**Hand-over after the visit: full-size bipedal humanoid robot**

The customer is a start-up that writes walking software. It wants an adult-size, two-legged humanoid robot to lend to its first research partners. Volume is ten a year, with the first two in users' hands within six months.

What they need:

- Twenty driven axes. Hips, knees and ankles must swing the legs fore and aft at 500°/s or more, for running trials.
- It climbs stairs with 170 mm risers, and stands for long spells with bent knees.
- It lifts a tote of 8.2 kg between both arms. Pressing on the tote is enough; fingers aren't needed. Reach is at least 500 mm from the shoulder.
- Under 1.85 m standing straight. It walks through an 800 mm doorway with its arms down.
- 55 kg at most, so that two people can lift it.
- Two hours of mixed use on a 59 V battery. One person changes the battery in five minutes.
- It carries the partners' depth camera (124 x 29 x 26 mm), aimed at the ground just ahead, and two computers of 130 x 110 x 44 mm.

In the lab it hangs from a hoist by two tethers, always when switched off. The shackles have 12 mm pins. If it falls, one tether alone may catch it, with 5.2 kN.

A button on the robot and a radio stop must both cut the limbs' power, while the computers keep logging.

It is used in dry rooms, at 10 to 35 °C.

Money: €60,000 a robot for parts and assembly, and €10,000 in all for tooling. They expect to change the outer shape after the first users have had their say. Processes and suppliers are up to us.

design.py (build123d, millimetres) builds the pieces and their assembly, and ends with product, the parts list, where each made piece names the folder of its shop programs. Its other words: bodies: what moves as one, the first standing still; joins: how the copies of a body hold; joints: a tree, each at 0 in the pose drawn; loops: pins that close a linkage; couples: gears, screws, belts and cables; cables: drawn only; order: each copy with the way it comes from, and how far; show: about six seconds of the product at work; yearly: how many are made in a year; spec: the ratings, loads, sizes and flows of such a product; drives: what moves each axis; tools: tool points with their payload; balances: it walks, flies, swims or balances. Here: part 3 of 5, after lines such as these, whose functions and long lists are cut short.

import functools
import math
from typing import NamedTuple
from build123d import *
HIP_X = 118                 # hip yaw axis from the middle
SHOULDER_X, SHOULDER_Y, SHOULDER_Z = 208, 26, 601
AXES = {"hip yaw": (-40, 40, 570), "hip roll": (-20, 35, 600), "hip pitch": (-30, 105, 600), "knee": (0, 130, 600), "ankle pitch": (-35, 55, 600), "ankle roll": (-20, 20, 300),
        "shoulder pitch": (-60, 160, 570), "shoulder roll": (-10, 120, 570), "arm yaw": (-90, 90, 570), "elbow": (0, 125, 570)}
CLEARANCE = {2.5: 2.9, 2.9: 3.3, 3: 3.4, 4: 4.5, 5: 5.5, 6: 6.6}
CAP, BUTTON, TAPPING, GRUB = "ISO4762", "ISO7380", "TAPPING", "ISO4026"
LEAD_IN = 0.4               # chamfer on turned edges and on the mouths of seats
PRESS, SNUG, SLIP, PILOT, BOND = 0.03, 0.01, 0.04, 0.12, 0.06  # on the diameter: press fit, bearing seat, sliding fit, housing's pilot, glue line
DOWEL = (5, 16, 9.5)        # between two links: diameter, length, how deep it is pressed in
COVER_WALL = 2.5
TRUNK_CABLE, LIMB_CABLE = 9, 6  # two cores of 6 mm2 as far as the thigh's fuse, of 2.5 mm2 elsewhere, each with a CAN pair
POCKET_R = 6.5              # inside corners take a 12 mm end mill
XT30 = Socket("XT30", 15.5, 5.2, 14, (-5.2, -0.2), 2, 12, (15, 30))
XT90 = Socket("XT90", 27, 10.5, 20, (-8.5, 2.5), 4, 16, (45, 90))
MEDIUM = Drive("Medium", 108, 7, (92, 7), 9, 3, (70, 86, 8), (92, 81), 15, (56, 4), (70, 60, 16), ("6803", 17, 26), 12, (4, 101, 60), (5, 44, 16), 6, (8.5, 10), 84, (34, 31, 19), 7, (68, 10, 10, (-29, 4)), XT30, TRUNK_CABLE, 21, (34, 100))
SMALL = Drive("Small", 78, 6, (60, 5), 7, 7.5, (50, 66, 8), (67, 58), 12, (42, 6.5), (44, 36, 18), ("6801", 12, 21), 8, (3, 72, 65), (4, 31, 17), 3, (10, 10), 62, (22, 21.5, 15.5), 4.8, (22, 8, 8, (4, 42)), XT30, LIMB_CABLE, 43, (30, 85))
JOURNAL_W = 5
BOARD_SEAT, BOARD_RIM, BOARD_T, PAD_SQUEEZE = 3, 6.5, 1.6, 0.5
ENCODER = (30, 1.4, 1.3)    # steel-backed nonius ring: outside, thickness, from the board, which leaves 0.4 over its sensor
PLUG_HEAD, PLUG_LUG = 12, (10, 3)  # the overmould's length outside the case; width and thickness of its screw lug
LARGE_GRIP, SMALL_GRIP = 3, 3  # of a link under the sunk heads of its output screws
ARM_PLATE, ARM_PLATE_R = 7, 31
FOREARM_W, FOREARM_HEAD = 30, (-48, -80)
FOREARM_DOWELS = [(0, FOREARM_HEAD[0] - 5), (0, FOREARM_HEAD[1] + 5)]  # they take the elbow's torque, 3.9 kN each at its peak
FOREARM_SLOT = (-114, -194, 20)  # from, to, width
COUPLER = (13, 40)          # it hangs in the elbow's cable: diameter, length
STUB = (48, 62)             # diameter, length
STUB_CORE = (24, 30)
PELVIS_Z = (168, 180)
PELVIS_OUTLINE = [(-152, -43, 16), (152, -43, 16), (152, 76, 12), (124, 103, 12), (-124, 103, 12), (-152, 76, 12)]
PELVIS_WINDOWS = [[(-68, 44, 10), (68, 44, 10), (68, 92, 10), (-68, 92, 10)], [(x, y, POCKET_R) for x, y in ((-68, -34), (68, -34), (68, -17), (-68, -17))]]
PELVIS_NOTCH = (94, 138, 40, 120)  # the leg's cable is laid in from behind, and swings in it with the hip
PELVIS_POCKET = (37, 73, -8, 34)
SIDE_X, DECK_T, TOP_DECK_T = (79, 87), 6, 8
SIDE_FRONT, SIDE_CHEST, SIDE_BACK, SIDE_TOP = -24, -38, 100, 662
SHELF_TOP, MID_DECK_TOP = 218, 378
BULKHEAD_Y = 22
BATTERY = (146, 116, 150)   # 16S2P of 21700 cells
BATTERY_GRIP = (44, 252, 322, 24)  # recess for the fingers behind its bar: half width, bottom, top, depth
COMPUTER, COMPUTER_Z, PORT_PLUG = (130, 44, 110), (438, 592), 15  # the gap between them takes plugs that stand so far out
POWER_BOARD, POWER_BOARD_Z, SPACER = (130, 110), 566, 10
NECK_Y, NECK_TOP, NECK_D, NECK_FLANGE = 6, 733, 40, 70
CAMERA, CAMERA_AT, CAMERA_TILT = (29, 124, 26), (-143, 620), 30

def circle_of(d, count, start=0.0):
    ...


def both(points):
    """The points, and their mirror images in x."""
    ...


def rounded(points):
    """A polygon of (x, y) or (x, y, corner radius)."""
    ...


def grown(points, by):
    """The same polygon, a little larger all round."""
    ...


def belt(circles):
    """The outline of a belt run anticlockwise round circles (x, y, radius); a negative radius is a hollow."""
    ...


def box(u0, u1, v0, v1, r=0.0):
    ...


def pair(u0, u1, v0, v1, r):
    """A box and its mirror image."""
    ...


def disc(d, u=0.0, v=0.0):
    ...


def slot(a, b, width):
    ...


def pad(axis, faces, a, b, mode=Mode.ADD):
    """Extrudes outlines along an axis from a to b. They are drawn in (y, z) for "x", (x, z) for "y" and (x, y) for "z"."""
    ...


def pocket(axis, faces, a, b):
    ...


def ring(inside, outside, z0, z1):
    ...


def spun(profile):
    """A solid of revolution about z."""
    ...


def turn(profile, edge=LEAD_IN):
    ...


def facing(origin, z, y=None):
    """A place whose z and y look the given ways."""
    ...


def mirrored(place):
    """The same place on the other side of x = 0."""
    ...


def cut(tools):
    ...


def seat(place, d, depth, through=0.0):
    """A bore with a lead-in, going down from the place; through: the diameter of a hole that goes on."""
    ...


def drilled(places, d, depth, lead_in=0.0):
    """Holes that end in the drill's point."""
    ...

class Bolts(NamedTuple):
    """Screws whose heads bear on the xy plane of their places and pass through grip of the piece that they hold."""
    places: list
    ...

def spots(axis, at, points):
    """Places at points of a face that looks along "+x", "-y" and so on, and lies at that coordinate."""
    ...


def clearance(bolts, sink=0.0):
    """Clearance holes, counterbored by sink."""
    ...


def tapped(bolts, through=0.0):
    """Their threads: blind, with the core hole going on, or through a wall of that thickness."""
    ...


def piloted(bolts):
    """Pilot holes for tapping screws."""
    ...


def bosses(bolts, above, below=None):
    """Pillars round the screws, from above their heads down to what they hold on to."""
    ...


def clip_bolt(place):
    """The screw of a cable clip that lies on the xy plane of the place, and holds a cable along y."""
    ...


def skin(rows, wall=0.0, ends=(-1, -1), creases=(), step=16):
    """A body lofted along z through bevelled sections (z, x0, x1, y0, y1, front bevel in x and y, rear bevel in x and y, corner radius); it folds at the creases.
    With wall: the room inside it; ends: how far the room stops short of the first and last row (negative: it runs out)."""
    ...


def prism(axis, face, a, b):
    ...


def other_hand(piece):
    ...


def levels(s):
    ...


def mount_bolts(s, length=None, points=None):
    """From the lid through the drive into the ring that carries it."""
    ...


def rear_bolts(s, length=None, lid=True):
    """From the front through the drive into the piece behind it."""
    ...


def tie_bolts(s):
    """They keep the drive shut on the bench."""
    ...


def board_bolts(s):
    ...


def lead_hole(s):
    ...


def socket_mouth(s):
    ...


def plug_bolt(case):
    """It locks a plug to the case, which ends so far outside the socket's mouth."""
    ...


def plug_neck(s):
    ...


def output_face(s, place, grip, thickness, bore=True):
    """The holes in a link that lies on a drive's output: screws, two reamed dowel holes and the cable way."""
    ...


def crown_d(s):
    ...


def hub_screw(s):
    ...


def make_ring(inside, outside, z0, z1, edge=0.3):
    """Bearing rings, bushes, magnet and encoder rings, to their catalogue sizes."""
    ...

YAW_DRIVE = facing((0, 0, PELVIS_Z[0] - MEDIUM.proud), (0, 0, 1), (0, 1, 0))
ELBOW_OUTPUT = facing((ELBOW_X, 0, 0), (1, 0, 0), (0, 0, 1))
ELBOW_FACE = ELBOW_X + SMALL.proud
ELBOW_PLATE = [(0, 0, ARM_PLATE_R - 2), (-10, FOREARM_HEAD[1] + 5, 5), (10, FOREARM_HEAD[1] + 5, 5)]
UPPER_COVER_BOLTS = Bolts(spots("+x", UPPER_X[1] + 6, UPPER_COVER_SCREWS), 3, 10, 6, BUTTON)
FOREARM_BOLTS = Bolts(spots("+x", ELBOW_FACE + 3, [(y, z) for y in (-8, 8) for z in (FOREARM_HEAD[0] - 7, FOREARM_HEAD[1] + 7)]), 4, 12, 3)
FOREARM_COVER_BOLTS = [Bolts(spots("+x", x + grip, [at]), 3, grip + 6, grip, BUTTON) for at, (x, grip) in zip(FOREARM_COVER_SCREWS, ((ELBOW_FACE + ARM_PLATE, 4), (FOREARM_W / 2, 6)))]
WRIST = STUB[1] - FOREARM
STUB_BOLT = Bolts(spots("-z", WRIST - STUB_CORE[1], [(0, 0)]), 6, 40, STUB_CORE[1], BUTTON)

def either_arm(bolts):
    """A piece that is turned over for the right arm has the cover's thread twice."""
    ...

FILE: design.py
def make_elbow_plate():
    with BuildPart() as part:
        pad("x", belt(ELBOW_PLATE), ELBOW_FACE, ELBOW_FACE + ARM_PLATE)
        output_face(SMALL, ELBOW_OUTPUT, SMALL_GRIP, ARM_PLATE)
        clearance(FOREARM_BOLTS, ARM_PLATE - 3)
        for face in spots("-x", ELBOW_FACE, FOREARM_DOWELS):
            seat(face, DOWEL[0], ARM_PLATE)
        tapped(either_arm(FOREARM_COVER_BOLTS[0]), through=ARM_PLATE)
    return part.part


def make_forearm():
    half, (top, neck) = FOREARM_W / 2, FOREARM_HEAD
    with BuildPart() as part:
        pad("y", rounded([(-half, top, 6), (-half, WRIST), (half, WRIST), (half, neck - 4, 6.5), (ELBOW_FACE, neck), (ELBOW_FACE, top)]), -half, half)
        pocket("y", slot(*((0, z) for z in FOREARM_SLOT[:2]), FOREARM_SLOT[2]), -half, half)
        tapped(FOREARM_BOLTS)
        drilled(spots("+x", ELBOW_FACE, FOREARM_DOWELS), DOWEL[0], DOWEL[2] + 2.5, LEAD_IN)
        tapped(either_arm(FOREARM_COVER_BOLTS[1]))
        tapped(STUB_BOLT)
    return part.part


def make_coupler():
    """A plug in its socket, each moulded on its cable; they are drawn as one"""
    r, half, neck = COUPLER[0] / 2, COUPLER[1] / 2, LIMB_CABLE / 2 + 1
    upper = [(r - 0.5, 0), (r, 0.5), (r, half - 8), (neck, half), (0, half)]
    with BuildPart() as part:
        turn([(radius, -z) for radius, z in upper[:0:-1]] + upper, 0)
    return part.part


def stub_core_profile():
    return ring(CLEARANCE[STUB_BOLT.d], STUB_CORE[0], -STUB_CORE[1], 0)


def make_stub_core():
    """The screw clamps it to the forearm, and the rubber is bonded to it."""
    with BuildPart() as part:
        turn(stub_core_profile())
    return part.part


def make_stub():
    """The hand: a rubber knob, from its flat end along -z."""
    (d, length), core, floor = STUB, STUB_CORE[0] / 2 + BOND / 2, -STUB_CORE[1]
    with BuildPart() as part:
        with BuildSketch(Plane.XZ) as sketch:
            add(rounded([(core, 0), (d / 2 - 6, 0, 2), (d / 2 + 1, -24, 40), (d / 2 - 3, -length, 15), (6.5, -length), (6, floor), (core, floor)]))
        revolve(sketch.sketch, Axis.Z)
    return part.part


UPPER_ROWS = [(-27, -49, 53, -52.5, 52.5, 25, 25, 25, 25, 24), (-42, -50, 57, -56, 56, 25, 25, 25, 25, 23), (-70, -50, 56, -55, 55, 24, 24, 24, 24, 22),
              (-125, -48, 49, -48, 48, 22, 22, 22, 22, 20), (-202, -36, 38, -33, 33, 11, 11, 11, 11, 12)]
UPPER_COVER_HOLE = (4, 15, -72)  # diameter and place
UPPER_COVER_FRONT = [(70, -44), (44, -30, 10), (13, -44, 6), (11, -78, 8), (-30, -82, 6), (-30, -122, 6), (0, -126, 6), (2, -202, 3), (70, -202)]


@functools.cache
def make_upper_arm_cover_left():
    with BuildPart() as part:
        add(skin(UPPER_ROWS, step=10))
        cut([skin(UPPER_ROWS, COVER_WALL, step=10) - bosses(UPPER_COVER_BOLTS, 30)])
        pad("y", rounded(UPPER_COVER_FRONT), -70, 70, Mode.INTERSECT)
        pocket("x", disc(*UPPER_COVER_HOLE), 0, 70)
        clearance(UPPER_COVER_BOLTS, 30)
    return part.part


def make_upper_arm_cover_right():
    return other_hand(make_upper_arm_cover_left())


FOREARM_ROWS = [(-6, -40, 42, -38, 38, 10, 12, 10, 12, 10), (-55, -40, 44, -42, 42, 14, 20, 14, 20, 14), (-110, -36, 40, -40, 40, 16, 18, 16, 18, 14), (-238, -22, 24, -25, 25, 8, 8, 8, 8, 8)]
CROOK = [(-23, 10), (-23, -66, 12), (-50, -88), (-50, 10)]  # room for the upper arm on a bent elbow
FOREARM_COVER_FRONT = [(70, -18), (34, -18), (34, -36, 8), (8, -60, 8), (-32, -60, 5), (-29, -120, 6), (6, -120, 8), (6, -238, 3), (70, -238)]


@functools.cache
def make_forearm_cover_left():
    with BuildPart() as part:
        add(skin(FOREARM_ROWS))
        cut([skin(FOREARM_ROWS, COVER_WALL) - [b for bolts in FOREARM_COVER_BOLTS for b in bosses(bolts, 30)]])
        pad("y", rounded(FOREARM_COVER_FRONT), -70, 70, Mode.INTERSECT)
        pocket("x", rounded(CROOK), -50, 36)
        for bolts in FOREARM_COVER_BOLTS:
            clearance(bolts, 30)
    return part.part


def make_forearm_cover_right():
    return other_hand(make_forearm_cover_left())


# ================================================================ torso frame
SHOULDER_DRIVE = facing((SIDE_X[1] - levels(MEDIUM).rim, SHOULDER_Y, SHOULDER_Z), (1, 0, 0), (0, 0, -1))
HIP_OUTPUT = Pos(HIP_X) * YAW_DRIVE * Rot(0, 0, 180)
SIDE_MIDDLE, SIDE_T = sum(SIDE_X) / 2, SIDE_X[1] - SIDE_X[0]
PELVIS_GRIP = 9
PELVIS_BOLTS = Bolts(spots("-z", PELVIS_Z[0] + 5, [(SIDE_MIDDLE, y) for y in (-14, 44, 66, 90)]), 4, 16, PELVIS_Z[1] - PELVIS_Z[0] - 5).paired()


def side_bolts(points):
    return Bolts(spots("+x", SIDE_X[1], points), 3, 16, SIDE_T).paired()


SHELF_BOLTS = side_bolts([(y, SHELF_TOP - DECK_T / 2) for y in (12, 84)])
MID_DECK_BOLTS = side_bolts([(y, MID_DECK_TOP - DECK_T / 2) for y in (0, 84)])
TOP_DECK_BOLTS = side_bolts([(y, SIDE_TOP - TOP_DECK_T / 2) for y in (-26, 84)])
BULKHEAD_Z = (MID_DECK_TOP + 4, SIDE_TOP - 14)
BULKHEAD_BOLTS = side_bolts([(BULKHEAD_Y + DECK_T / 2, z) for z in (398, 450, 502)])
CHEST_PLATE_BOLTS = Bolts(spots("-y", SIDE_CHEST - DECK_T, [(SIDE_MIDDLE, z) for z in (452, 514)]), 4, 14, DECK_T, BUTTON).paired()
BATTERY_BAR_Z = 292
BATTERY_BAR_BOLTS = Bolts(spots("+y", SIDE_BACK + 4, [(SIDE_MIDDLE, BATTERY_BAR_Z)]), 4, 12, 4).paired()
BATTERY_FRONT = SIDE_BACK - BATTERY[1]
BATTERY_STOP_BOLTS = Bolts(spots("+y", SIDE_BACK + 4, both([(58, BATTERY_BAR_Z)])), 4, 10, 4)
BATTERY_PLUG_AT, BATTERY_PLUG, BATTERY_NOSE = (0, SIDE_BACK, 340), (36, 14, 26), (26, 12, 11)  # width, depth, height
BATTERY_FUSE = (12, 36, 4)  # cap of the pack's own fuse for its small poles: diameter, from the plug's middle, height
COMPUTER_BOLTS = [Bolts(spots("+y", BULKHEAD_Y + DECK_T, [(x, z + dz) for x, dz in ((-50, -40), (50, -40), (50, 40), (-50, 40))]), 3, 12, DECK_T, BUTTON) for z in COMPUTER_Z]
POWER_HOLES = [(x * (POWER_BOARD[0] / 2 - 5), y * (POWER_BOARD[1] / 2 - 5)) for x in (-1, 1) for y in (-1, 1)]
POWER_AT = facing((0, BULKHEAD_Y + DECK_T + SPACER, POWER_BOARD_Z), (0, 1, 0))
POWER_SOCKETS = {"left arm": (-47, XT30, LIMB_CABLE), "left leg": (-23, XT90, TRUNK_CABLE), "right leg": (23, XT90, TRUNK_CABLE), "right arm": (47, XT30, LIMB_CABLE)}
POWER_FUSES = {name: [(x + dx, -10) for dx in ((6, -2) if socket is XT90 else (6,))] for name, (x, socket, _) in POWER_SOCKETS.items()}  # each holder's first pin; a leg has two side by side
FUSE_PEG = (2.4, -1.25, -6.4)  # diameter, and place from that pin
POWER_TERMINAL = (6, -10)   # of the plus lead; the minus lead's lies opposite
POWER_BRAKE, POWER_CAN = [(47, 42), (36, 42)], (-3, -25)  # the brake resistor's plus and switched lead, and the header for the four CAN pairs
POWER_BOLTS = Bolts([POWER_AT * Pos(*p, BOARD_T) for p in POWER_HOLES], 3, 16, BOARD_T + SPACER)
CONTACTOR_AT, CONVERTER_AT, RADIO_AT, IMU_AT = (-38, 72, MID_DECK_TOP), (38, 72, MID_DECK_TOP), (0, 78, SIDE_TOP), (0, 8, PELVIS_Z[1])
CONTACTOR, CONVERTER, RADIO, IMU = (40, 40, 52, 18), (42, 46, 26), (40, 28, 14), (40, 36, 22)  # width, depth, height
RESISTOR_AT, RESISTOR, RESISTOR_OHMS = facing((0, 66, SIDE_TOP - TOP_DECK_T), (0, 0, -1)), (110, 48, 26), 0.75  # it hangs under the top deck, which cools it
RESISTOR_BOLTS = Bolts(spots("+z", 3, both([(RESISTOR[0] / 2 + 5, y) for y in (-16, 16)])), 4, 10, 3)
UNIT_FOOT = 26              # half the distance of the two screws that hold each small unit
NECK_BOLTS = Bolts(spots("-z", SIDE_TOP - TOP_DECK_T, [(x, NECK_Y + y) for x, y in circle_of(30, 4, 45)]), 4, 16, TOP_DECK_T)
COWL_BOLTS = Bolts(spots("-z", SIDE_TOP - TOP_DECK_T, both([(36, 20)])), 2.9, 16, TOP_DECK_T, TAPPING)
HEAD_BOLTS = Bolts(spots("-z", NECK_TOP - 4, [(x, NECK_Y + y) for x, y in circle_of(56, 4, 45)]), 2.9, 13, 4, TAPPING)
CAMERA_FOOT = (13, 10, -62, -14)  # half width, thickness, front, back
CAMERA_BRACKET_BOLTS = Bolts(spots("+z", SIDE_TOP + CAMERA_FOOT[1], both([(8, -31), (8, -21)])), 4, 16, CAMERA_FOOT[1], BUTTON)
CAMERA_PLACE = Pos(0, *CAMERA_AT) * Rot(-CAMERA_TILT, 0, 0)
CAMERA_BOLTS = Bolts([CAMERA_PLACE * Pos(*p, 6) for p in both([(8, -47.5), (8, 47.5)])], 4, 10, 6, BUTTON)
EYE_AT, EYE_D, EYE_R = (60, 684), 13, 15  # a lug of each side plate, beside the head, for the 12 mm pin of a shackle DIN 82101 size 0.6
EYE_FOOT, SHACKLE_ROOM = (4, 96), (102, 20)  # where the lug's flanks start; the flank cover is cut back so far out, and so far to each side
CHEST_BOLTS = Bolts(spots("-y", SIDE_CHEST - DECK_T - 18, [(99, 531), (99, 435)]), 4, 25, 18, BUTTON).paired()
CHEST_LOW_BOLTS = Bolts(spots("-y", SIDE_FRONT - 10, [(SIDE_MIDDLE, 346)]), 3, 16, 10, BUTTON).paired()
WAIST_BOLTS = Bolts(spots("-y", SIDE_FRONT - 4, [(SIDE_MIDDLE, 297), (SIDE_MIDDLE, 236)]), 3, 10, 4, BUTTON).paired()
BACK_BOLTS = Bolts(spots("+y", SIDE_BACK + 18, [(SIDE_MIDDLE, z) for z in (430, 540, 630)]), 4, 25, 18, BUTTON).paired()
DOOR_BOLTS = Bolts(spots("+y", SIDE_BACK + 14, [(SIDE_MIDDLE, z) for z in (318, 362)]), 4, 20, 14, BUTTON).paired()
FLANK_BOLTS = Bolts(spots("+x", SIDE_X[1] + 10, [(38, 386), (-14, 520), (84, 520), (73, 648)]), 3, 16, 10, BUTTON)
SIDE_CLIP = facing((SIDE_X[1], SIDE_BACK - 9, 305), (1, 0, 0), (0, 0, -1))
BELT_BOLTS = Bolts(spots("+x", PELVIS_OUTLINE[1][0] + 6, [(y, sum(PELVIS_Z) / 2) for y in (24, 60)]), 3, 12, 6, BUTTON).paired()


def unit_bolts(at):
    return Bolts(spots("+z", at[2] + 3, [(at[0] + x, at[1]) for x in (-UNIT_FOOT, UNIT_FOOT)]), 3, 8, 3)


def left(bolts):
    return bolts._replace(places=[p for p in bolts.places if p.position.X > 0])


def make_pelvis():
    under, top = PELVIS_Z
    with BuildPart() as part:
        pad("z", rounded(PELVIS_OUTLINE), under, top)
        pocket("z", [*(rounded(w) for w in PELVIS_WINDOWS), *pair(*PELVIS_NOTCH, POCKET_R)], under, top)
        pocket("z", pair(*PELVIS_POCKET, POCKET_R), under + 3, top)
        for place in (HIP_OUTPUT, mirrored(HIP_OUTPUT)):
            output_face(MEDIUM, place, PELVIS_GRIP, top - under)
        clearance(PELVIS_BOLTS, 8)
        tapped(unit_bolts(IMU_AT))
        tapped(BELT_BOLTS)
    return part.part


SIDE_OUTLINE = [(SIDE_FRONT, PELVIS_Z[1]), (SIDE_BACK, PELVIS_Z[1]), (SIDE_BACK, SIDE_TOP, 3), (SIDE_CHEST, SIDE_TOP, 3), (SIDE_CHEST, 424), (SIDE_FRONT, 372)]
SIDE_WINDOWS = [*(w for z in (226, 296) for w in ([(-6, z + 4, 3), (30, z + 32, 3), (-6, z + 60, 3)], [(82, z + 4, 3), (82, z + 60, 3), (46, z + 32, 3)],
                                                   [(4, z, 3), (72, z, 3), (38, z + 26, 3)], [(4, z + 64, 3), (38, z + 38, 3), (72, z + 64, 3)])),
                [(-20, 420, 6), (-10, 388, 6), (16, 388, 6), (16, 506, 6), (-20, 506, 6)], [(34, 398, 6), (82, 398, 6), (82, 506, 6), (34, 506, 6)], [(47, 518, 4), (72, 518, 4), (80, 562, 4), (47, 542, 4)]]


def make_side_plate():
    """Both sides take the same. The robot hangs from their lugs, which take the 5.2 kN of a fall that one tether catches."""
    with BuildPart() as part:
        pad("x", rounded(SIDE_OUTLINE) + belt([*((y, SIDE_TOP, 0) for y in EYE_FOOT), (*EYE_AT, EYE_R)]), *SIDE_X)
        pocket("x", [disc(EYE_D, *EYE_AT), disc(crown_d(MEDIUM) + 0.5, SHOULDER_Y, SHOULDER_Z), *(rounded(w) for w in SIDE_WINDOWS)], *SIDE_X)
        pocket("x", slot(*((SHOULDER_Y + y, SHOULDER_Z) for y, _ in circle_of(MEDIUM.case_bolts[1], 2)), 8), *SIDE_X)  # the tie screws' heads
        pocket("x", box(SHOULDER_Y - 13, SHOULDER_Y + 13, SHOULDER_Z - 88, SHOULDER_Z, 4), *SIDE_X)  # the plug
        tapped(rear_bolts(MEDIUM).moved(SHOULDER_DRIVE), through=SIDE_T)
        tapped(FLANK_BOLTS, through=SIDE_T)
        tapped(clip_bolt(SIDE_CLIP), through=SIDE_T)
        for bolts in (SHELF_BOLTS, MID_DECK_BOLTS, TOP_DECK_BOLTS, BULKHEAD_BOLTS):
            clearance(left(bolts))
        for bolts in (PELVIS_BOLTS, CHEST_PLATE_BOLTS, BATTERY_BAR_BOLTS, CHEST_LOW_BOLTS, WAIST_BOLTS, BACK_BOLTS, DOOR_BOLTS):
            tapped(left(bolts))
    return part.part


SHELF_WINDOW, MID_DECK_WINDOW, TOP_DECK_WINDOW = (6, 62, -4, 88), (-60, 60, -6, 20), (46, 68, -26, 30)
BULKHEAD_WINDOW, WINDOW_R, NECK_BORE = (43, -46, 46), 8, 20
CHEST_PLATE = (108, 426, 540)
CHEST_PLATE_WINDOWS = [[(-70, 446, 4), (-12, 483, 4), (-70, 520, 4)], [(70, 446, 4), (70, 520, 4), (12, 483, 4)], [(-60, 438, 4), (60, 438, 4), (0, 476, 4)], [(-60, 528, 4), (0, 490, 4), (60, 528, 4)]]


def deck(front, top, thickness, bolts):
    pad("z", box(-SIDE_X[0], SIDE_X[0], front, SIDE_BACK), top - thickness, top)
    tapped(bolts)


def make_battery_shelf():
    with BuildPart() as part:
        deck(BATTERY_FRONT, SHELF_TOP, DECK_T, SHELF_BOLTS)
        pocket("z", pair(*SHELF_WINDOW, WINDOW_R), SHELF_TOP - DECK_T, SHELF_TOP)
    return part.part


def make_mid_deck():
    with BuildPart() as part:
        deck(BATTERY_FRONT, MID_DECK_TOP, DECK_T, MID_DECK_BOLTS)
        pocket("z", box(*MID_DECK_WINDOW, WINDOW_R), MID_DECK_TOP - DECK_T, MID_DECK_TOP)
        for at in (CONTACTOR_AT, CONVERTER_AT):
            tapped(unit_bolts(at), through=DECK_T)
    return part.part


def make_top_deck():
    with BuildPart() as part:
        deck(SIDE_CHEST, SIDE_TOP, TOP_DECK_T, TOP_DECK_BOLTS)
        pocket("z", [disc(NECK_BORE - 2, 0, NECK_Y), *pair(*TOP_DECK_WINDOW, WINDOW_R)], SIDE_TOP - TOP_DECK_T, SIDE_TOP)
        clearance(NECK_BOLTS)
        clearance(COWL_BOLTS)
        tapped(CAMERA_BRACKET_BOLTS, through=TOP_DECK_T)
        tapped(unit_bolts(RADIO_AT), through=TOP_DECK_T)
        tapped(RESISTOR_BOLTS.moved(RESISTOR_AT), through=TOP_DECK_T)
    return part.part


def make_bulkhead():
    """The computers hang on its front and the power board on its back."""
    half, below, above = BULKHEAD_WINDOW
    with BuildPart() as part:
        pad("y", box(-SIDE_X[0], SIDE_X[0], *BULKHEAD_Z), BULKHEAD_Y, BULKHEAD_Y + DECK_T)
        pocket("y", [box(-half, half, z + below, z + above, 10) for z in COMPUTER_Z], BULKHEAD_Y, BULKHEAD_Y + DECK_T)
        tapped(BULKHEAD_BOLTS)
        tapped(POWER_BOLTS, through=DECK_T)
        for bolts in COMPUTER_BOLTS:
            clearance(bolts)
    return part.part


def make_chest_plate():
    with BuildPart() as part:
        pad("y", box(-CHEST_PLATE[0], *CHEST_PLATE, WINDOW_R), SIDE_CHEST - DECK_T, SIDE_CHEST)
        pocket("y", [rounded(w) for w in CHEST_PLATE_WINDOWS], SIDE_CHEST - DECK_T, SIDE_CHEST)
        clearance(CHEST_PLATE_BOLTS)
        tapped(CHEST_BOLTS, through=DECK_T)
    return part.part


def make_battery_bar():
    """The pack is screwed to it and drawn out by it."""
    with BuildPart() as part:
        pad("y", box(-SIDE_X[1] - 2, SIDE_X[1] + 2, BATTERY_BAR_Z - 12, BATTERY_BAR_Z + 12, 5), SIDE_BACK, SIDE_BACK + 4)
        clearance(BATTERY_BAR_BOLTS)
        clearance(BATTERY_STOP_BOLTS)
    return part.part


def make_power_board():
    with BuildPart() as part:
        pad("z", box(-POWER_BOARD[0] / 2, POWER_BOARD[0] / 2, -POWER_BOARD[1] / 2, POWER_BOARD[1] / 2), 0, BOARD_T)
        pocket("z", [disc(3.2, *p) for p in POWER_HOLES], 0, BOARD_T)
        pocket("z", [disc(FUSE_PEG[0], x + FUSE_PEG[1], y + FUSE_PEG[2]) for fuses in POWER_FUSES.values() for x, y in fuses], 0, BOARD_T)
        pocket("z", [disc(socket.pin_d, x - pin, socket.row - POWER_BOARD[1] / 2) for x, socket, _ in POWER_SOCKETS.values() for pin in socket.pins], 0, BOARD_T)
    return part.part


def neck_profile():
    return [(NECK_BORE / 2, SIDE_TOP), (NECK_D / 2, SIDE_TOP), (NECK_D / 2, NECK_TOP - 4), (NECK_FLANGE / 2, NECK_TOP - 4), (NECK_FLANGE / 2, NECK_TOP), (NECK_BORE / 2, NECK_TOP)]


def make_neck():
    at = Pos(0, -NECK_Y, 0)
    with BuildPart() as part:
        turn(neck_profile())
        tapped(NECK_BOLTS.moved(at))
        clearance(HEAD_BOLTS.moved(at))
    return part.part


COWL_ROWS = [(SIDE_TOP, -41, 41, -70, 54, 9, 9, 20, 20, 10), (692, -43, 43, -70, 54, 9, 9, 20, 20, 10), (NECK_TOP, -56, 56, -70, 60, 9, 9, 22, 22, 10)]
COWL_SIDE = [(-8, 650), (90, 650), (90, 740), (-52, 740), (-12, 696, 20)]


def make_cowl():
    """The dark collar behind and beside the neck."""
    with BuildPart() as part:
        add(skin(COWL_ROWS))
        cut([skin(COWL_ROWS, COVER_WALL) - bosses(COWL_BOLTS, -COWL_BOLTS.grip + 1, 20)])
        pad("x", rounded(COWL_SIDE), -70, 70, Mode.INTERSECT)
        piloted(COWL_BOLTS)
    return part.part


def make_camera_bracket():
    """A web that reaches out over the neckline, between a foot on the top deck and a flange; the camera hangs under its face z = 0."""
    (wide, thick, front, back), from_deck, half = CAMERA_FOOT, CAMERA_PLACE.inverse(), CAMERA[1] / 2
    seen = lambda points: [(*tuple((from_deck * Pos(0, y, z)).position)[1:], *r) for y, z, *r in points]
    side = rounded([*seen([(-80, 624, 8), (-46, SIDE_TOP, 8), (back, SIDE_TOP), (back, SIDE_TOP + thick), (front, SIDE_TOP + thick)]), (-half, 6), (-half, 0), (half - 4, 0), (half - 4, 6)])
    with BuildPart() as part:
        pad("x", side, -3, 3)
        pad("x", [side & rounded(seen([(front, 600), (0, 600), (0, 700), (front, 700)])), box(-half, half - 4, 0, 6)], -wide, wide)
        clearance(CAMERA_BRACKET_BOLTS.moved(from_deck))
        clearance(CAMERA_BOLTS.moved(from_deck))
    return part.part


# ================================================================ bought units of the torso
def make_battery():
    w, deep, high = BATTERY
    with BuildPart() as part:
        pad("z", box(-w / 2, w / 2, BATTERY_FRONT, SIDE_BACK, 6), SHELF_TOP, SHELF_TOP + high)
        pocket("y", box(-BATTERY_GRIP[0], *BATTERY_GRIP[:3], 8), SIDE_BACK - BATTERY_GRIP[3], SIDE_BACK)
        pad("y", disc(*BATTERY_FUSE[:2], BATTERY_PLUG_AT[2]), SIDE_BACK, SIDE_BACK + BATTERY_FUSE[2])
        tapped(BATTERY_STOP_BOLTS, through=8)  # inserts in its case; the cells are not drawn
        pocket("y", Pos(0, BATTERY_PLUG_AT[2]) * battery_nose(), SIDE_BACK - BATTERY_NOSE[1] - 0.5, SIDE_BACK)
    return part.part


def battery_nose(tight=0.0):
    """Keyed by two bevelled corners."""
    w, _, high = ((v + tight) / 2 for v in BATTERY_NOSE)
    return rounded([(-w, -high), (w - 3, -high), (w, 3 - high), (w, high - 3), (w - 3, high), (-w, high)])


def make_battery_plug():
    """It lies behind the door, and its leads go up."""
    w, deep, high = BATTERY_PLUG
    with BuildPart() as part:
        pad("y", box(-w / 2, w / 2, -high / 2, high / 2, 3), 0, deep)
        pad("y", battery_nose(PRESS), -BATTERY_NOSE[1], 0)
    return part.part

def make_computer():
    """Its finned side looks forward."""
    w, deep, high = COMPUTER
    with BuildPart() as part:
        pad("y", box(-w / 2, w / 2, -high / 2, high / 2, 5), BULKHEAD_Y - deep, BULKHEAD_Y)
        pocket("y", [box(x - 2.5, x + 2.5, -high, high) for x in range(-48, 49, 12)], BULKHEAD_Y - deep, BULKHEAD_Y - deep + 10)
        tapped(COMPUTER_BOLTS[0].moved(Pos(0, 0, -COMPUTER_Z[0])), through=8)
    return part.part


def make_unit(w, deep, high, r=3):
    """Contactor, converter, radio stop or inertial unit: a case on two screw feet."""
    with BuildPart() as part:
        pad("z", box(-w / 2, w / 2, -deep / 2, deep / 2, r), 0, high)
        pad("z", box(-UNIT_FOOT - 5, UNIT_FOOT + 5, -6, 6, 3), 0, 3)
        clearance(unit_bolts((0, 0, 0)))
    return part.part


def make_brake_resistor():
    length, wide, high = RESISTOR
    with BuildPart() as part:
        pad("x", box(-wide / 2, wide / 2, 0, high), -length / 2, length / 2)
        pocket("x", [face for z in range(6, high - 2, 5) for face in pair(wide / 2 - 5, wide / 2, z, z + 2.5, 0)], -length / 2, length / 2)  # between its fins
        pad("z", box(-length / 2 - 10, length / 2 + 10, -wide / 2, wide / 2, 3), 0, RESISTOR_BOLTS.grip)
        clearance(RESISTOR_BOLTS)
    return part.part


def make_camera():
    """A depth camera, looking along -z."""
    w, length, deep = CAMERA
    with BuildPart() as part:
        pad("z", slot((0, w / 2 - length / 2), (0, length / 2 - w / 2), w), -deep, 0)
        pocket("z", slot((0, w / 2 - length / 2), (0, length / 2 - w / 2), w - 4), -deep, 1 - deep)
        tapped(CAMERA_BOLTS.moved(CAMERA_PLACE.inverse()), through=5)
    return part.part


def make_camera_glass():
    w, length, deep = CAMERA
    with BuildPart() as part:
        pad("z", slot((0, w / 2 - length / 2), (0, length / 2 - w / 2), w - 4), -deep - 1, 1 - deep)
    return part.part


def make_button(d, head, high, deep):
    """A panel switch or fuse holder; the panel's face is z = 0."""
    with BuildPart() as part:
        turn([(0, -deep), (d / 2, -deep), (d / 2, 0), (d / 2 + 3, 0), (d / 2 + 3, high / 2), (head / 2, high / 2 + 0.01), (head / 2, high - 2), (head / 2 - 3, high), (0, high)], 0)
    return part.part


def make_panel_nut(d):
    return make_ring(d, d + 7, -4, 0)


# ================================================================ torso covers
CHEST_ROWS = [(290, -104, 104, -31, 60, 16, 14, 5, 5, 6), (332, -110, 110, -37, 60, 17, 18, 5, 5, 6), (375, -116, 116, -56, 60, 18, 24, 5, 5, 6), (435, -124, 124, -73, 60, 19, 28, 5, 5, 6),
              (530, -133, 133, -84, 60, 19, 28, 5, 5, 6), (608, -135, 135, -85, 60, 17, 26, 5, 5, 6), (686, -119, 119, -32, 60, 12, 10, 5, 5, 6)]
CHEST_CREASE = (608,)
CHEST_SIDE = [(-120, 332), (-6, 332, 4), (-30, 440, 80), (-22, 560, 80), (-22, 668, 10), (-2, 676, 4), (-2, 700), (-120, 700)]
NECKLINE = both([(64, 634, 5), (82, 700)])
PANEL = both([(50, 296, 4), (58, 326), (82, 500, 8), (50, 526, 8)])
PANEL_BOLTS = [Bolts(spots("-y", y, both([at])), 2.9, 9.5, 3.5, TAPPING) for at, y in (((79, 515), -81.5), ((75, 376), -53.5))]
PANEL_FOOT_BOLTS = Bolts(spots("-y", -31, both([(62, 305)])), 2.9, 9.5, COVER_WALL, TAPPING)  # through the waist cover
PANEL_GAP = 0.4


def make_chest_cover():
    window = grown(PANEL, PANEL_GAP)
    with BuildPart() as part:
        add(skin(CHEST_ROWS, creases=CHEST_CREASE))
        cut([skin(CHEST_ROWS, COVER_WALL, (-1, COVER_WALL), CHEST_CREASE) - bosses(CHEST_BOLTS, 40) - bosses(CHEST_LOW_BOLTS, 40) - [b for bolts in PANEL_BOLTS for b in bosses(bolts, 20)]])
        pad("x", rounded(CHEST_SIDE), -150, 150, Mode.INTERSECT)
        pocket("y", [rounded(NECKLINE), window], -120, 20)
        pocket("x", disc(MEDIUM.d + 2, SHOULDER_Y, SHOULDER_Z), -150, 150)
        clearance(CHEST_BOLTS, 40)
        clearance(CHEST_LOW_BOLTS, 40)
        for bolts in PANEL_BOLTS:
            clearance(bolts, 20)
    return part.part


def make_chest_panel():
    """It fills the window, and is screwed on by four ears behind the chest cover and two behind the waist cover."""
    posts, ears = [], []
    for bolts in (*PANEL_BOLTS, PANEL_FOOT_BOLTS):
        for x, y, z in (place.position for place in bolts.places):
            root, seat_y = (x - math.copysign(24, x), z - 10 * (z > 450)), y + bolts.grip
            posts.append(prism("y", disc(8, *root), y - 20, seat_y + 1))
            ears.append(prism("y", slot((x, z), root, 9), seat_y, seat_y + 8))
    with BuildPart() as part:
        add(skin(CHEST_ROWS, creases=CHEST_CREASE))
        pad("y", rounded(PANEL), -120, 0, Mode.INTERSECT)
        cut([skin(CHEST_ROWS, COVER_WALL, creases=CHEST_CREASE) - posts])
        add(ears)
        for bolts in (*PANEL_BOLTS, PANEL_FOOT_BOLTS):
            piloted(bolts)
    return part.part


WAIST_ROWS = [(167, -162, 162, -68, 60, 8, 8, 8, 8, 8), (204, -162, 162, -68, 60, 8, 8, 8, 8, 8), (210, -161, 161, -67, 60, 8, 8, 8, 8, 8), (217, -157, 157, -62, 60, 8, 8, 8, 8, 8),
              (241, -134, 134, -35, 60, 8, 8, 8, 8, 8)]
WAIST_CREASES = (204, 217)
GIRDLE_ROWS = [(238, -112, 112, -37, 50, 5, 5, 5, 5, 5), (244, -101, 101, -33, 50, 5, 5, 5, 5, 5), (258, -95, 95, -31, 50, 5, 5, 5, 5, 5), (329, -95, 95, -31, 50, 5, 5, 5, 5, 5)]
GIRDLE_BLEND = (258,)       # below this it flares into the hips
WAIST_NOTCH = both([(69, 150), (65, 198, 8), (41, 220, 6)])
WAIST_BACK = -10


def make_waist_cover():
    window = grown(PANEL, PANEL_GAP)
    with BuildPart() as part:
        add([skin(WAIST_ROWS, creases=WAIST_CREASES), skin(GIRDLE_ROWS, creases=GIRDLE_BLEND)])
        cut([skin(WAIST_ROWS, COVER_WALL, (-1, COVER_WALL), WAIST_CREASES) + skin(GIRDLE_ROWS, COVER_WALL, creases=GIRDLE_BLEND) - bosses(WAIST_BOLTS, 30)])
        pocket("y", box(-200, 200, 150, 340), WAIST_BACK, 100)
        pocket("y", [rounded(WAIST_NOTCH), window], -100, 0)
        clearance(WAIST_BOLTS, 30)
        clearance(PANEL_FOOT_BOLTS)
    return part.part


BELT_OUTLINE = [(162, 8), (162, 80, 14), (104, 138, 14), (-104, 138, 14), (-162, 80, 14), (-162, 8)]
BELT_Z = (167, 209)


def make_belt():
    """The rear half of the pelvis cover."""
    inside = [(x - math.copysign(COVER_WALL * (1 if abs(x) > 150 else 0.41), x), y - COVER_WALL * (1 if y > 130 else 0.41), *(r - COVER_WALL for r in rest)) for x, y, *rest in BELT_OUTLINE]
    with BuildPart() as part:
        pad("z", rounded(BELT_OUTLINE), *BELT_Z)
        cut([prism("z", rounded(inside), *BELT_Z) - bosses(BELT_BOLTS, 10)])
        clearance(BELT_BOLTS, 10)
    return part.part


BACK_ROWS = [(268, -102, 102, 20, 124, 9, 9, 16, 18, 10), (340, -110, 110, 20, 130, 9, 9, 17, 20, 10), (440, -124, 124, 20, 141, 9, 9, 19, 22, 10), (560, -130, 130, 20, 150, 9, 9, 20, 24, 10),
             (630, -126, 126, 20, 148, 9, 9, 20, 24, 10), (680, -106, 106, 20, 141, 9, 9, 17, 20, 10)]
BACK_SIDE = [(80, 260), (170, 260), (170, 700), (112, 700), (112, 470, 80), (80, 330, 20)]
SWITCH_Z = 470
SWITCH_WELL = (-32, 84, SWITCH_Z - 28, SWITCH_Z + 28)  # sunk, so that only the stop button's head stands out of the back
STOP_AT, POWER_SWITCH_AT, FUSE_AT = spots("+y", 127, [(x, SWITCH_Z) for x in (0, 40, 68)])
STOP_D, POWER_SWITCH_D, FUSE_D, WELL_WALL = 22, 19, 12, 3
STOP, POWER_SWITCH, FUSE = (STOP_D, 38, 28, 36), (POWER_SWITCH_D, 16, 6, 30), (FUSE_D, 12, 6, 30)  # thread, head, height, depth
DOOR_TOP, DOOR_GAP = 384, 0.6
BACK_VENTS, VENT = [(x, z) for x in (-32, 32) for z in range(560, 641, 12)], (44, 4)


def make_back_cover():
    well, floor = box(*SWITCH_WELL, 8), STOP_AT.position.Y
    walls = prism("y", box(*(v + way * WELL_WALL for v, way in zip(SWITCH_WELL, (-1, 1, -1, 1))), 8 + WELL_WALL), floor - WELL_WALL, 160)
    with BuildPart() as part:
        add(skin(BACK_ROWS))
        pad("x", rounded(BACK_SIDE) & box(0, 200, DOOR_TOP + DOOR_GAP, 700), -150, 150, Mode.INTERSECT)
        cut([skin(BACK_ROWS, COVER_WALL, (-1, COVER_WALL)) - bosses(BACK_BOLTS, 40) - walls])
        add(bosses(BACK_BOLTS, 0))
        pocket("y", well, floor, 160)
        pocket("y", [slot((x - VENT[0] / 2, z), (x + VENT[0] / 2, z), VENT[1]) for x, z in BACK_VENTS], 130, 160)
        pocket("y", [disc(d + 0.4, at.position.X, at.position.Z) for d, at in ((STOP_D, STOP_AT), (POWER_SWITCH_D, POWER_SWITCH_AT), (FUSE_D, FUSE_AT))], floor - WELL_WALL, floor)
        clearance(BACK_BOLTS, 40)
    return part.part


def make_battery_door():
    with BuildPart() as part:
        add(skin(BACK_ROWS))
        pad("x", rounded(BACK_SIDE) & box(0, 200, 250, DOOR_TOP), -150, 150, Mode.INTERSECT)
        cut([skin(BACK_ROWS, COVER_WALL, (-1, COVER_WALL)) - bosses(DOOR_BOLTS, 40)])
        clearance(DOOR_BOLTS, 40)
    return part.part


FLANK_ROWS = [(334, 0, 102, -60, 140, 5, 5, 5, 5, 4), (440, 0, 118, -60, 140, 5, 5, 5, 5, 4), (560, 0, 127, -60, 140, 5, 5, 5, 5, 4), (640, 0, 127, -60, 140, 5, 5, 5, 5, 4),
              (664, 0, 122, -60, 140, 5, 5, 5, 5, 4), (678, 0, 108, -60, 140, 5, 5, 5, 5, 4)]
GROMMET_AT, GROMMET = facing((123.8, 22, 514), (1, 0, -0.075)), (9, 14, 15.6, 19, 3.4, 7)  # bore, groove, snap lip, flange, groove's width, height
FLANK_MOUTH, FLANK_SLIT = 82, 7  # open to the front, and above the grommet: it comes off outward and then back, with the arm and its cable in place
FLANK_SIDE = [(-4, 320), (78, 320), (110, 470, 80), (110, 700), (0, 700), (0, 672), (-20, 664, 6), (-20, 560, 80), (-27, 440, 80)]


@functools.cache
def make_flank_left():
    """The black side of the torso, round the shoulder drive."""
    with BuildPart() as part:
        add(skin(FLANK_ROWS))
        cut([skin(FLANK_ROWS, COVER_WALL, (-1, COVER_WALL)) - bosses(FLANK_BOLTS, 50)])
        pad("x", rounded(FLANK_SIDE), SIDE_X[1], 150, Mode.INTERSECT)
        pocket("x", disc(MEDIUM.d + 2, SHOULDER_Y, SHOULDER_Z), 80, 150)
        pocket("x", box(-60, SHOULDER_Y, SHOULDER_Z - FLANK_MOUTH / 2, SHOULDER_Z + FLANK_MOUTH / 2), 80, 150)
        pocket("z", box(80, SHACKLE_ROOM[0], EYE_AT[0] - SHACKLE_ROOM[1], EYE_AT[0] + SHACKLE_ROOM[1], 4), SIDE_TOP + 6, 700)
        pocket("x", slot(tuple(GROMMET_AT.position)[1:], (GROMMET_AT.position.Y, SHOULDER_Z), FLANK_SLIT), 80, 150)
        cut([GROMMET_AT * spun(ring(0, GROMMET[1], -5, 5))])
        clearance(FLANK_BOLTS, 50)
    return part.part


def make_grommet():
    (bore, groove, lip, flange), (gap, high) = (d / 2 for d in GROMMET[:4]), (h / 2 for h in GROMMET[4:])
    with BuildPart() as part:
        turn([(bore, -high), (groove - 0.5, -high), (lip, -gap - 0.4), (lip, -gap), (groove, -gap), (groove, gap), (flange, gap), (flange, high), (bore, high)])
    return part.part


def make_flank_right():
    return other_hand(make_flank_left())


# ================================================================ head: its rows run from the face to the back, with y up
HEAD_X = 71
HEAD_ROWS = [(-78, -55, 55, 744, 856, 9, 9, 12, 12, 10), (-74, -64, 64, 738, 866, 9, 9, 13, 13, 10), (-58, -HEAD_X, HEAD_X, 735, 873, 8, 7, 16, 12, 8), (-10, -HEAD_X, HEAD_X, 735, 881, 8, 6, 16, 11, 7),
             (46, -HEAD_X, HEAD_X, 735, 886, 8, 6, 16, 11, 7), (68, -HEAD_X, HEAD_X, 744, 886, 8, 6, 16, 11, 7), (132, -HEAD_X, HEAD_X, 798, 883, 8, 6, 16, 11, 7), (144, -64, 64, 811, 877, 9, 9, 13, 12, 10),
             (148, -55, 55, 820, 867, 9, 9, 11, 11, 10)]
HEAD_PANEL = [(-51, 746, 8), (54, 746, 24), (127, 807, 10), (127, 868, 14), (30, 870, 120), (-51, 858, 14)]
HEAD_WINDOW = [(-42, 755, 6), (50, 755, 14), (118, 812, 6), (118, 859, 6), (30, 861, 80), (-42, 849, 8)]
HEAD_WALL, HEAD_PANEL_T = 4, 2


def head_body(wall=0.0):
    return skin([(-y, *rest) for y, *rest in HEAD_ROWS], wall, (wall, wall), step=10).rotate(Axis.X, 90)


def make_head():
    with BuildPart() as part:
        add(head_body())
        cut([head_body(HEAD_WALL) - bosses(HEAD_BOLTS, -HEAD_BOLTS.grip - 2, 17)])
        pad("z", disc(NECK_FLANGE, 0, NECK_Y), NECK_TOP, NECK_TOP + 4)  # sits on the neck
        cut([prism("x", rounded(HEAD_WINDOW), -100, 100) + [prism("x", grown(HEAD_PANEL, 0.3), x * (HEAD_X - HEAD_PANEL_T), x * 100) for x in (-1, 1)]])
        piloted(HEAD_BOLTS)
    return part.part


def make_head_panel():
    with BuildPart() as part:
        pad("x", rounded(HEAD_PANEL), 0, HEAD_PANEL_T)
    return part.part


# ================================================================ where each copy sits, what holds it, and the order of assembly
PLACES, BODIES, FASTENERS = {}, {}, {}
JOINS, JOINTS, LOOPS, COUPLES, DRIVES, ORDER, TOOLS, CABLES = [], [], [], [], [], [], [], []
SIDES = {1: "left", -1: "right"}
UP, DOWN, OUT, IN, FRONT, BACK = (0, 0, 1), (0, 0, -1), (1, 0, 0), (-1, 0, 0), (0, -1, 0), (0, 1, 0)


def listed(vector):
    return [round(v, 5) + 0.0 for v in vector]


class Link(NamedTuple):
    """A body and a frame on it. Places are given as for the left side; on the right they are mirrored."""
    body: str
    frame: Location
    side: int = 1

    def at(self, place, body=None):
        return Link(body or self.body, self.frame * (place if self.side > 0 else mirrored(place)), self.side)

    def point(self, x=0.0, y=0.0, z=0.0):
        return listed(self.at(Pos(x, y, z)).frame.position)

    def way(self, v):
        return listed((self.frame * Pos(self.side * v[0], v[1], v[2])).position - self.frame.position)

    def axis(self, v):
        return [self.side * c + 0.0 for c in self.way(v)]

    def add(self, piece, place=Location(), on_right=Location()):
        """One more copy of the piece; on_right turns a piece over that serves on both sides."""
        PLACES.setdefault(piece, []).append(self.at(place).frame * (on_right if self.side < 0 else Location()))
        BODIES.setdefault(self.body, []).append(f"{piece}-{len(PLACES[piece])}")
        return BODIES[self.body][-1]

    def handed(self, piece):
        return self.add(f"{piece} {SIDES[self.side]}")

    def put(self, steps, copies, way, distance):
        steps.append({"put": [copies] if isinstance(copies, str) else list(copies), "from": self.way(way), "travel": distance})
        return copies

    def screw(self, steps, bolts, sunk=0):
        """Screws that point the same way go in in one step; sunk: how deep their heads lie."""
        FASTENERS[bolts.name] = bolts.kind, bolts.d, bolts.length
        ways = {}
        for place in bolts.places:
            ways.setdefault(tuple(listed(Plane(place).z_dir)), []).append(self.add(bolts.name, place))
        for way, copies in ways.items():
            self.put(steps, copies, way, bolts.length + sunk + 1)

    def hinge(self, name, parent, axis, limits=None, at=(0, 0, 0)):
        JOINTS.append({"name": name, "type": "hinge", "on": parent.body, "moves": self.body, "at": self.point(*at), "axis": self.axis(axis), **({"range": limits} if limits else {})})
        return name


def travel(axis, standing=0.0):
    """An axis's range from where it stands."""
    return [limit - standing for limit in AXES[axis][:2]]


def speed_of(joint):
    return AXES[joint.split(" ", 1)[1]][2]


def group(name):
    """Steps that are done aside, on the bench."""
    ORDER.append({"group": name, "steps": []})
    return ORDER[-1]["steps"]


def join(a, b, how):
    JOINS.append([a, b, how])


def bearing(name, outer, inner, place, seat_copy, shaft_copy):
    rings = outer.add(f"Bearing {name} outer ring", place), inner.add(f"Bearing {name} inner ring", place)
    join(rings[0], seat_copy, "press")
    if shaft_copy:
        join(rings[1], shaft_copy, "press")
    return rings


def cable(d, *stops):
    """From terminal to terminal. A stop is (link, x, y, z), or (link, point, way): the way out of a terminal, or the way through a clip."""
    points = [Vector(link.point(*(at[0] if len(at) == 2 else at))) for link, *at in stops]
    steps = [(b - a) / (b - a).length ** 2 for a, b in zip(points, points[1:])]
    ways = [Vector(stop[0].way(stop[2])) if len(stop) == 3 else steps[k - 1] + steps[k] for k, stop in enumerate(stops)]  # along the arc through a point and its neighbours
    ways[-1] = -ways[-1]
    CABLES.append({"d": d, "finish": "black rubber", "through": [[stop[0].body, listed(at), listed(way.normalized())] for stop, at, way in zip(stops, points, ways)]})


PLUGS = {}


def actuator(name, s, case, output, joint=None, way=1, looks=("black", "black", "black"), capped=True):
    """A drive, built on the bench as a group. case and output: the two links, at the drive's mounting face. joint: the crank, where it works through one.
    looks: gear case, motor case and lid."""
    z, n, rotor = levels(s), s.name, case.at(Location(), f"{name} rotor")
    small = lambda piece: f"{n} {piece.lower()}" if s is SMALL else piece

    # the reducer is pressed on by its eccentric while the shaft stands on its shoulder, before any bearing
    steps, shaft = group(f"{name} gears"), rotor.add(f"{n} rotor shaft")
    steps.append({"put": [shaft]})
    bush = case.put(steps, rotor.add(small("Tube bush"), Pos(0, 0, z.board + ENCODER[2])), DOWN, 8)
    magnets = case.put(steps, rotor.add(f"{n} magnet ring"), DOWN, 30)
    gears = case.put(steps, (case.add(f"{n} ring gear"), output.add(f"{n} carrier"), rotor.add(f"{n} eccentric")), UP, 25)
    front = case.put(steps, [link.add(f"Bearing {s.journal[0]} {part} ring", Pos(0, 0, z.journal - JOURNAL_W)) for link, part in ((output, "outer"), (rotor, "inner"))], UP, 25)  # its outer ring slides

    steps, motor_case = group(f"{name} motor"), case.add(f"{n} motor case {looks[1]}")
    steps.append({"put": [motor_case]})
    stator = case.put(steps, case.add(f"{n} stator"), UP, 22)
    case.put(steps, bearing(s.journal[0], case, rotor, Pos(0, 0, z.wall - JOURNAL_W), motor_case, shaft), UP, 28)
    case.put(steps, f"@{name} gears", UP, 35)  # the shaft is pressed home by its free front end, while the rear bearing's inner ring stands on a sleeve

    steps, on_hub = group(f"{name} encoder"), output.at(Pos(0, 0, z.encoder))
    hub = on_hub.add(small("Encoder hub"))
    steps.append({"put": [hub]})
    output_ring = on_hub.put(steps, on_hub.add(small("Output encoder ring"), Pos(0, 0, -ENCODER[1])), UP, 4)

    steps, gear_case = group(f"{name} drive"), case.add(f"{n} gear case {looks[0]}")
    steps.append({"put": [gear_case]})
    rollers = case.put(steps, (case.add(f"{n} output bearing outer ring"), output.add(f"{n} output bearing inner ring")), DOWN, 25)
    flange = case.put(steps, output.add(f"{n} output flange"), UP, 20)
    case.put(steps, output.add(small("Wave spring"), Pos(0, 0, z.journal)), DOWN, 25)
    case.put(steps, f"@{name} motor", DOWN, 40)
    rotor_ring = case.put(steps, rotor.add(small("Rotor encoder ring"), Pos(0, 0, z.board + ENCODER[2])), DOWN, 6)
    tube = case.put(steps, output.add(f"{n} wire tube"), DOWN, 70)
    gap_pad = case.put(steps, case.add(f"{n} gap pad"), DOWN, 6)
    board = case.put(steps, case.add(f"{n} driver board", Pos(0, 0, z.board) * Rot(0, 180, 0)), DOWN, 12)
    socket = case.put(steps, case.add(f"{s.socket.name} socket", socket_mouth(s)), DOWN, 10)
    case.screw(steps, board_bolts(s))
    case.put(steps, f"@{name} encoder", DOWN, 8)
    on_hub.screw(steps, hub_screw(s), 6)
    lid = looks[2] and case.put(steps, case.add(f"{n} lid {looks[2]}"), DOWN, 16)
    if lid:
        case.screw(steps, tie_bolts(s))
    if lid and capped:
        join(case.put(steps, case.add("Lid cap", Pos(0, 0, z.end) * Rot(180, 0, 0)), DOWN, 5), lid, "press")
    for a, b, how in ((rollers[0], gear_case, "press"), (rollers[1], flange, "press"), (gears[2], shaft, "press"), (front[1], shaft, "press"), (bush, shaft, "press"), (magnets, shaft, "glue"), (stator, motor_case, "glue"),
                      (rotor_ring, shaft, "glue"), (output_ring, hub, "glue"), (tube, flange, "glue"), (gap_pad, motor_case, "glue"), (socket, board, "solder")):
        join(a, b, how)
    rotor.hinge(f"{name} rotor", case, UP)
    joint = joint or name
    sense = round(Vector(*rotor.axis(UP)).dot(Vector(*next(j["axis"] for j in JOINTS if j["name"] == joint))))
    COUPLES.append({"follows": f"{name} rotor", "drive": joint, "ratio": -way * sense * s.ratio, "between": [gears[2], gears[1 if way > 0 else 0]], "unit": True})
    DRIVES.append({"joint": joint, "by": [stator, magnets], "rated": s.torque[0], "peak": s.torque[1], "speed": speed_of(name)})
    cable(s.lead_hole - 0.5, (case, (*lead_hole(s), z.wall + 1), DOWN), (case, (*lead_hole(s), z.board - BOARD_T), UP))
    PLUGS[name] = case.at(socket_mouth(s)), f"{n} drive plug", plug_neck(s), s.socket
    return steps


def plug(steps, name):
    mouth, piece, neck, socket = PLUGS[name]
    mouth.put(steps, mouth.add(piece), BACK, neck + socket.deep / 2 + 1)
    mouth.screw(steps, plug_bolt(neck), PLUG_HEAD)


def clip(steps, link, place, piece="Cable clip"):
    link = link.at(place)
    link.put(steps, link.add(piece, on_right=Rot(0, 0, 180)), UP, 12)
    link.screw(steps, clip_bolt(Location()))


def mount(steps, name, case, s):
    """A drive goes into its ring from behind, and is screwed on."""
    case.put(steps, f"@{name} drive", DOWN, 25)
    case.screw(steps, mount_bolts(s))
    plug(steps, name)
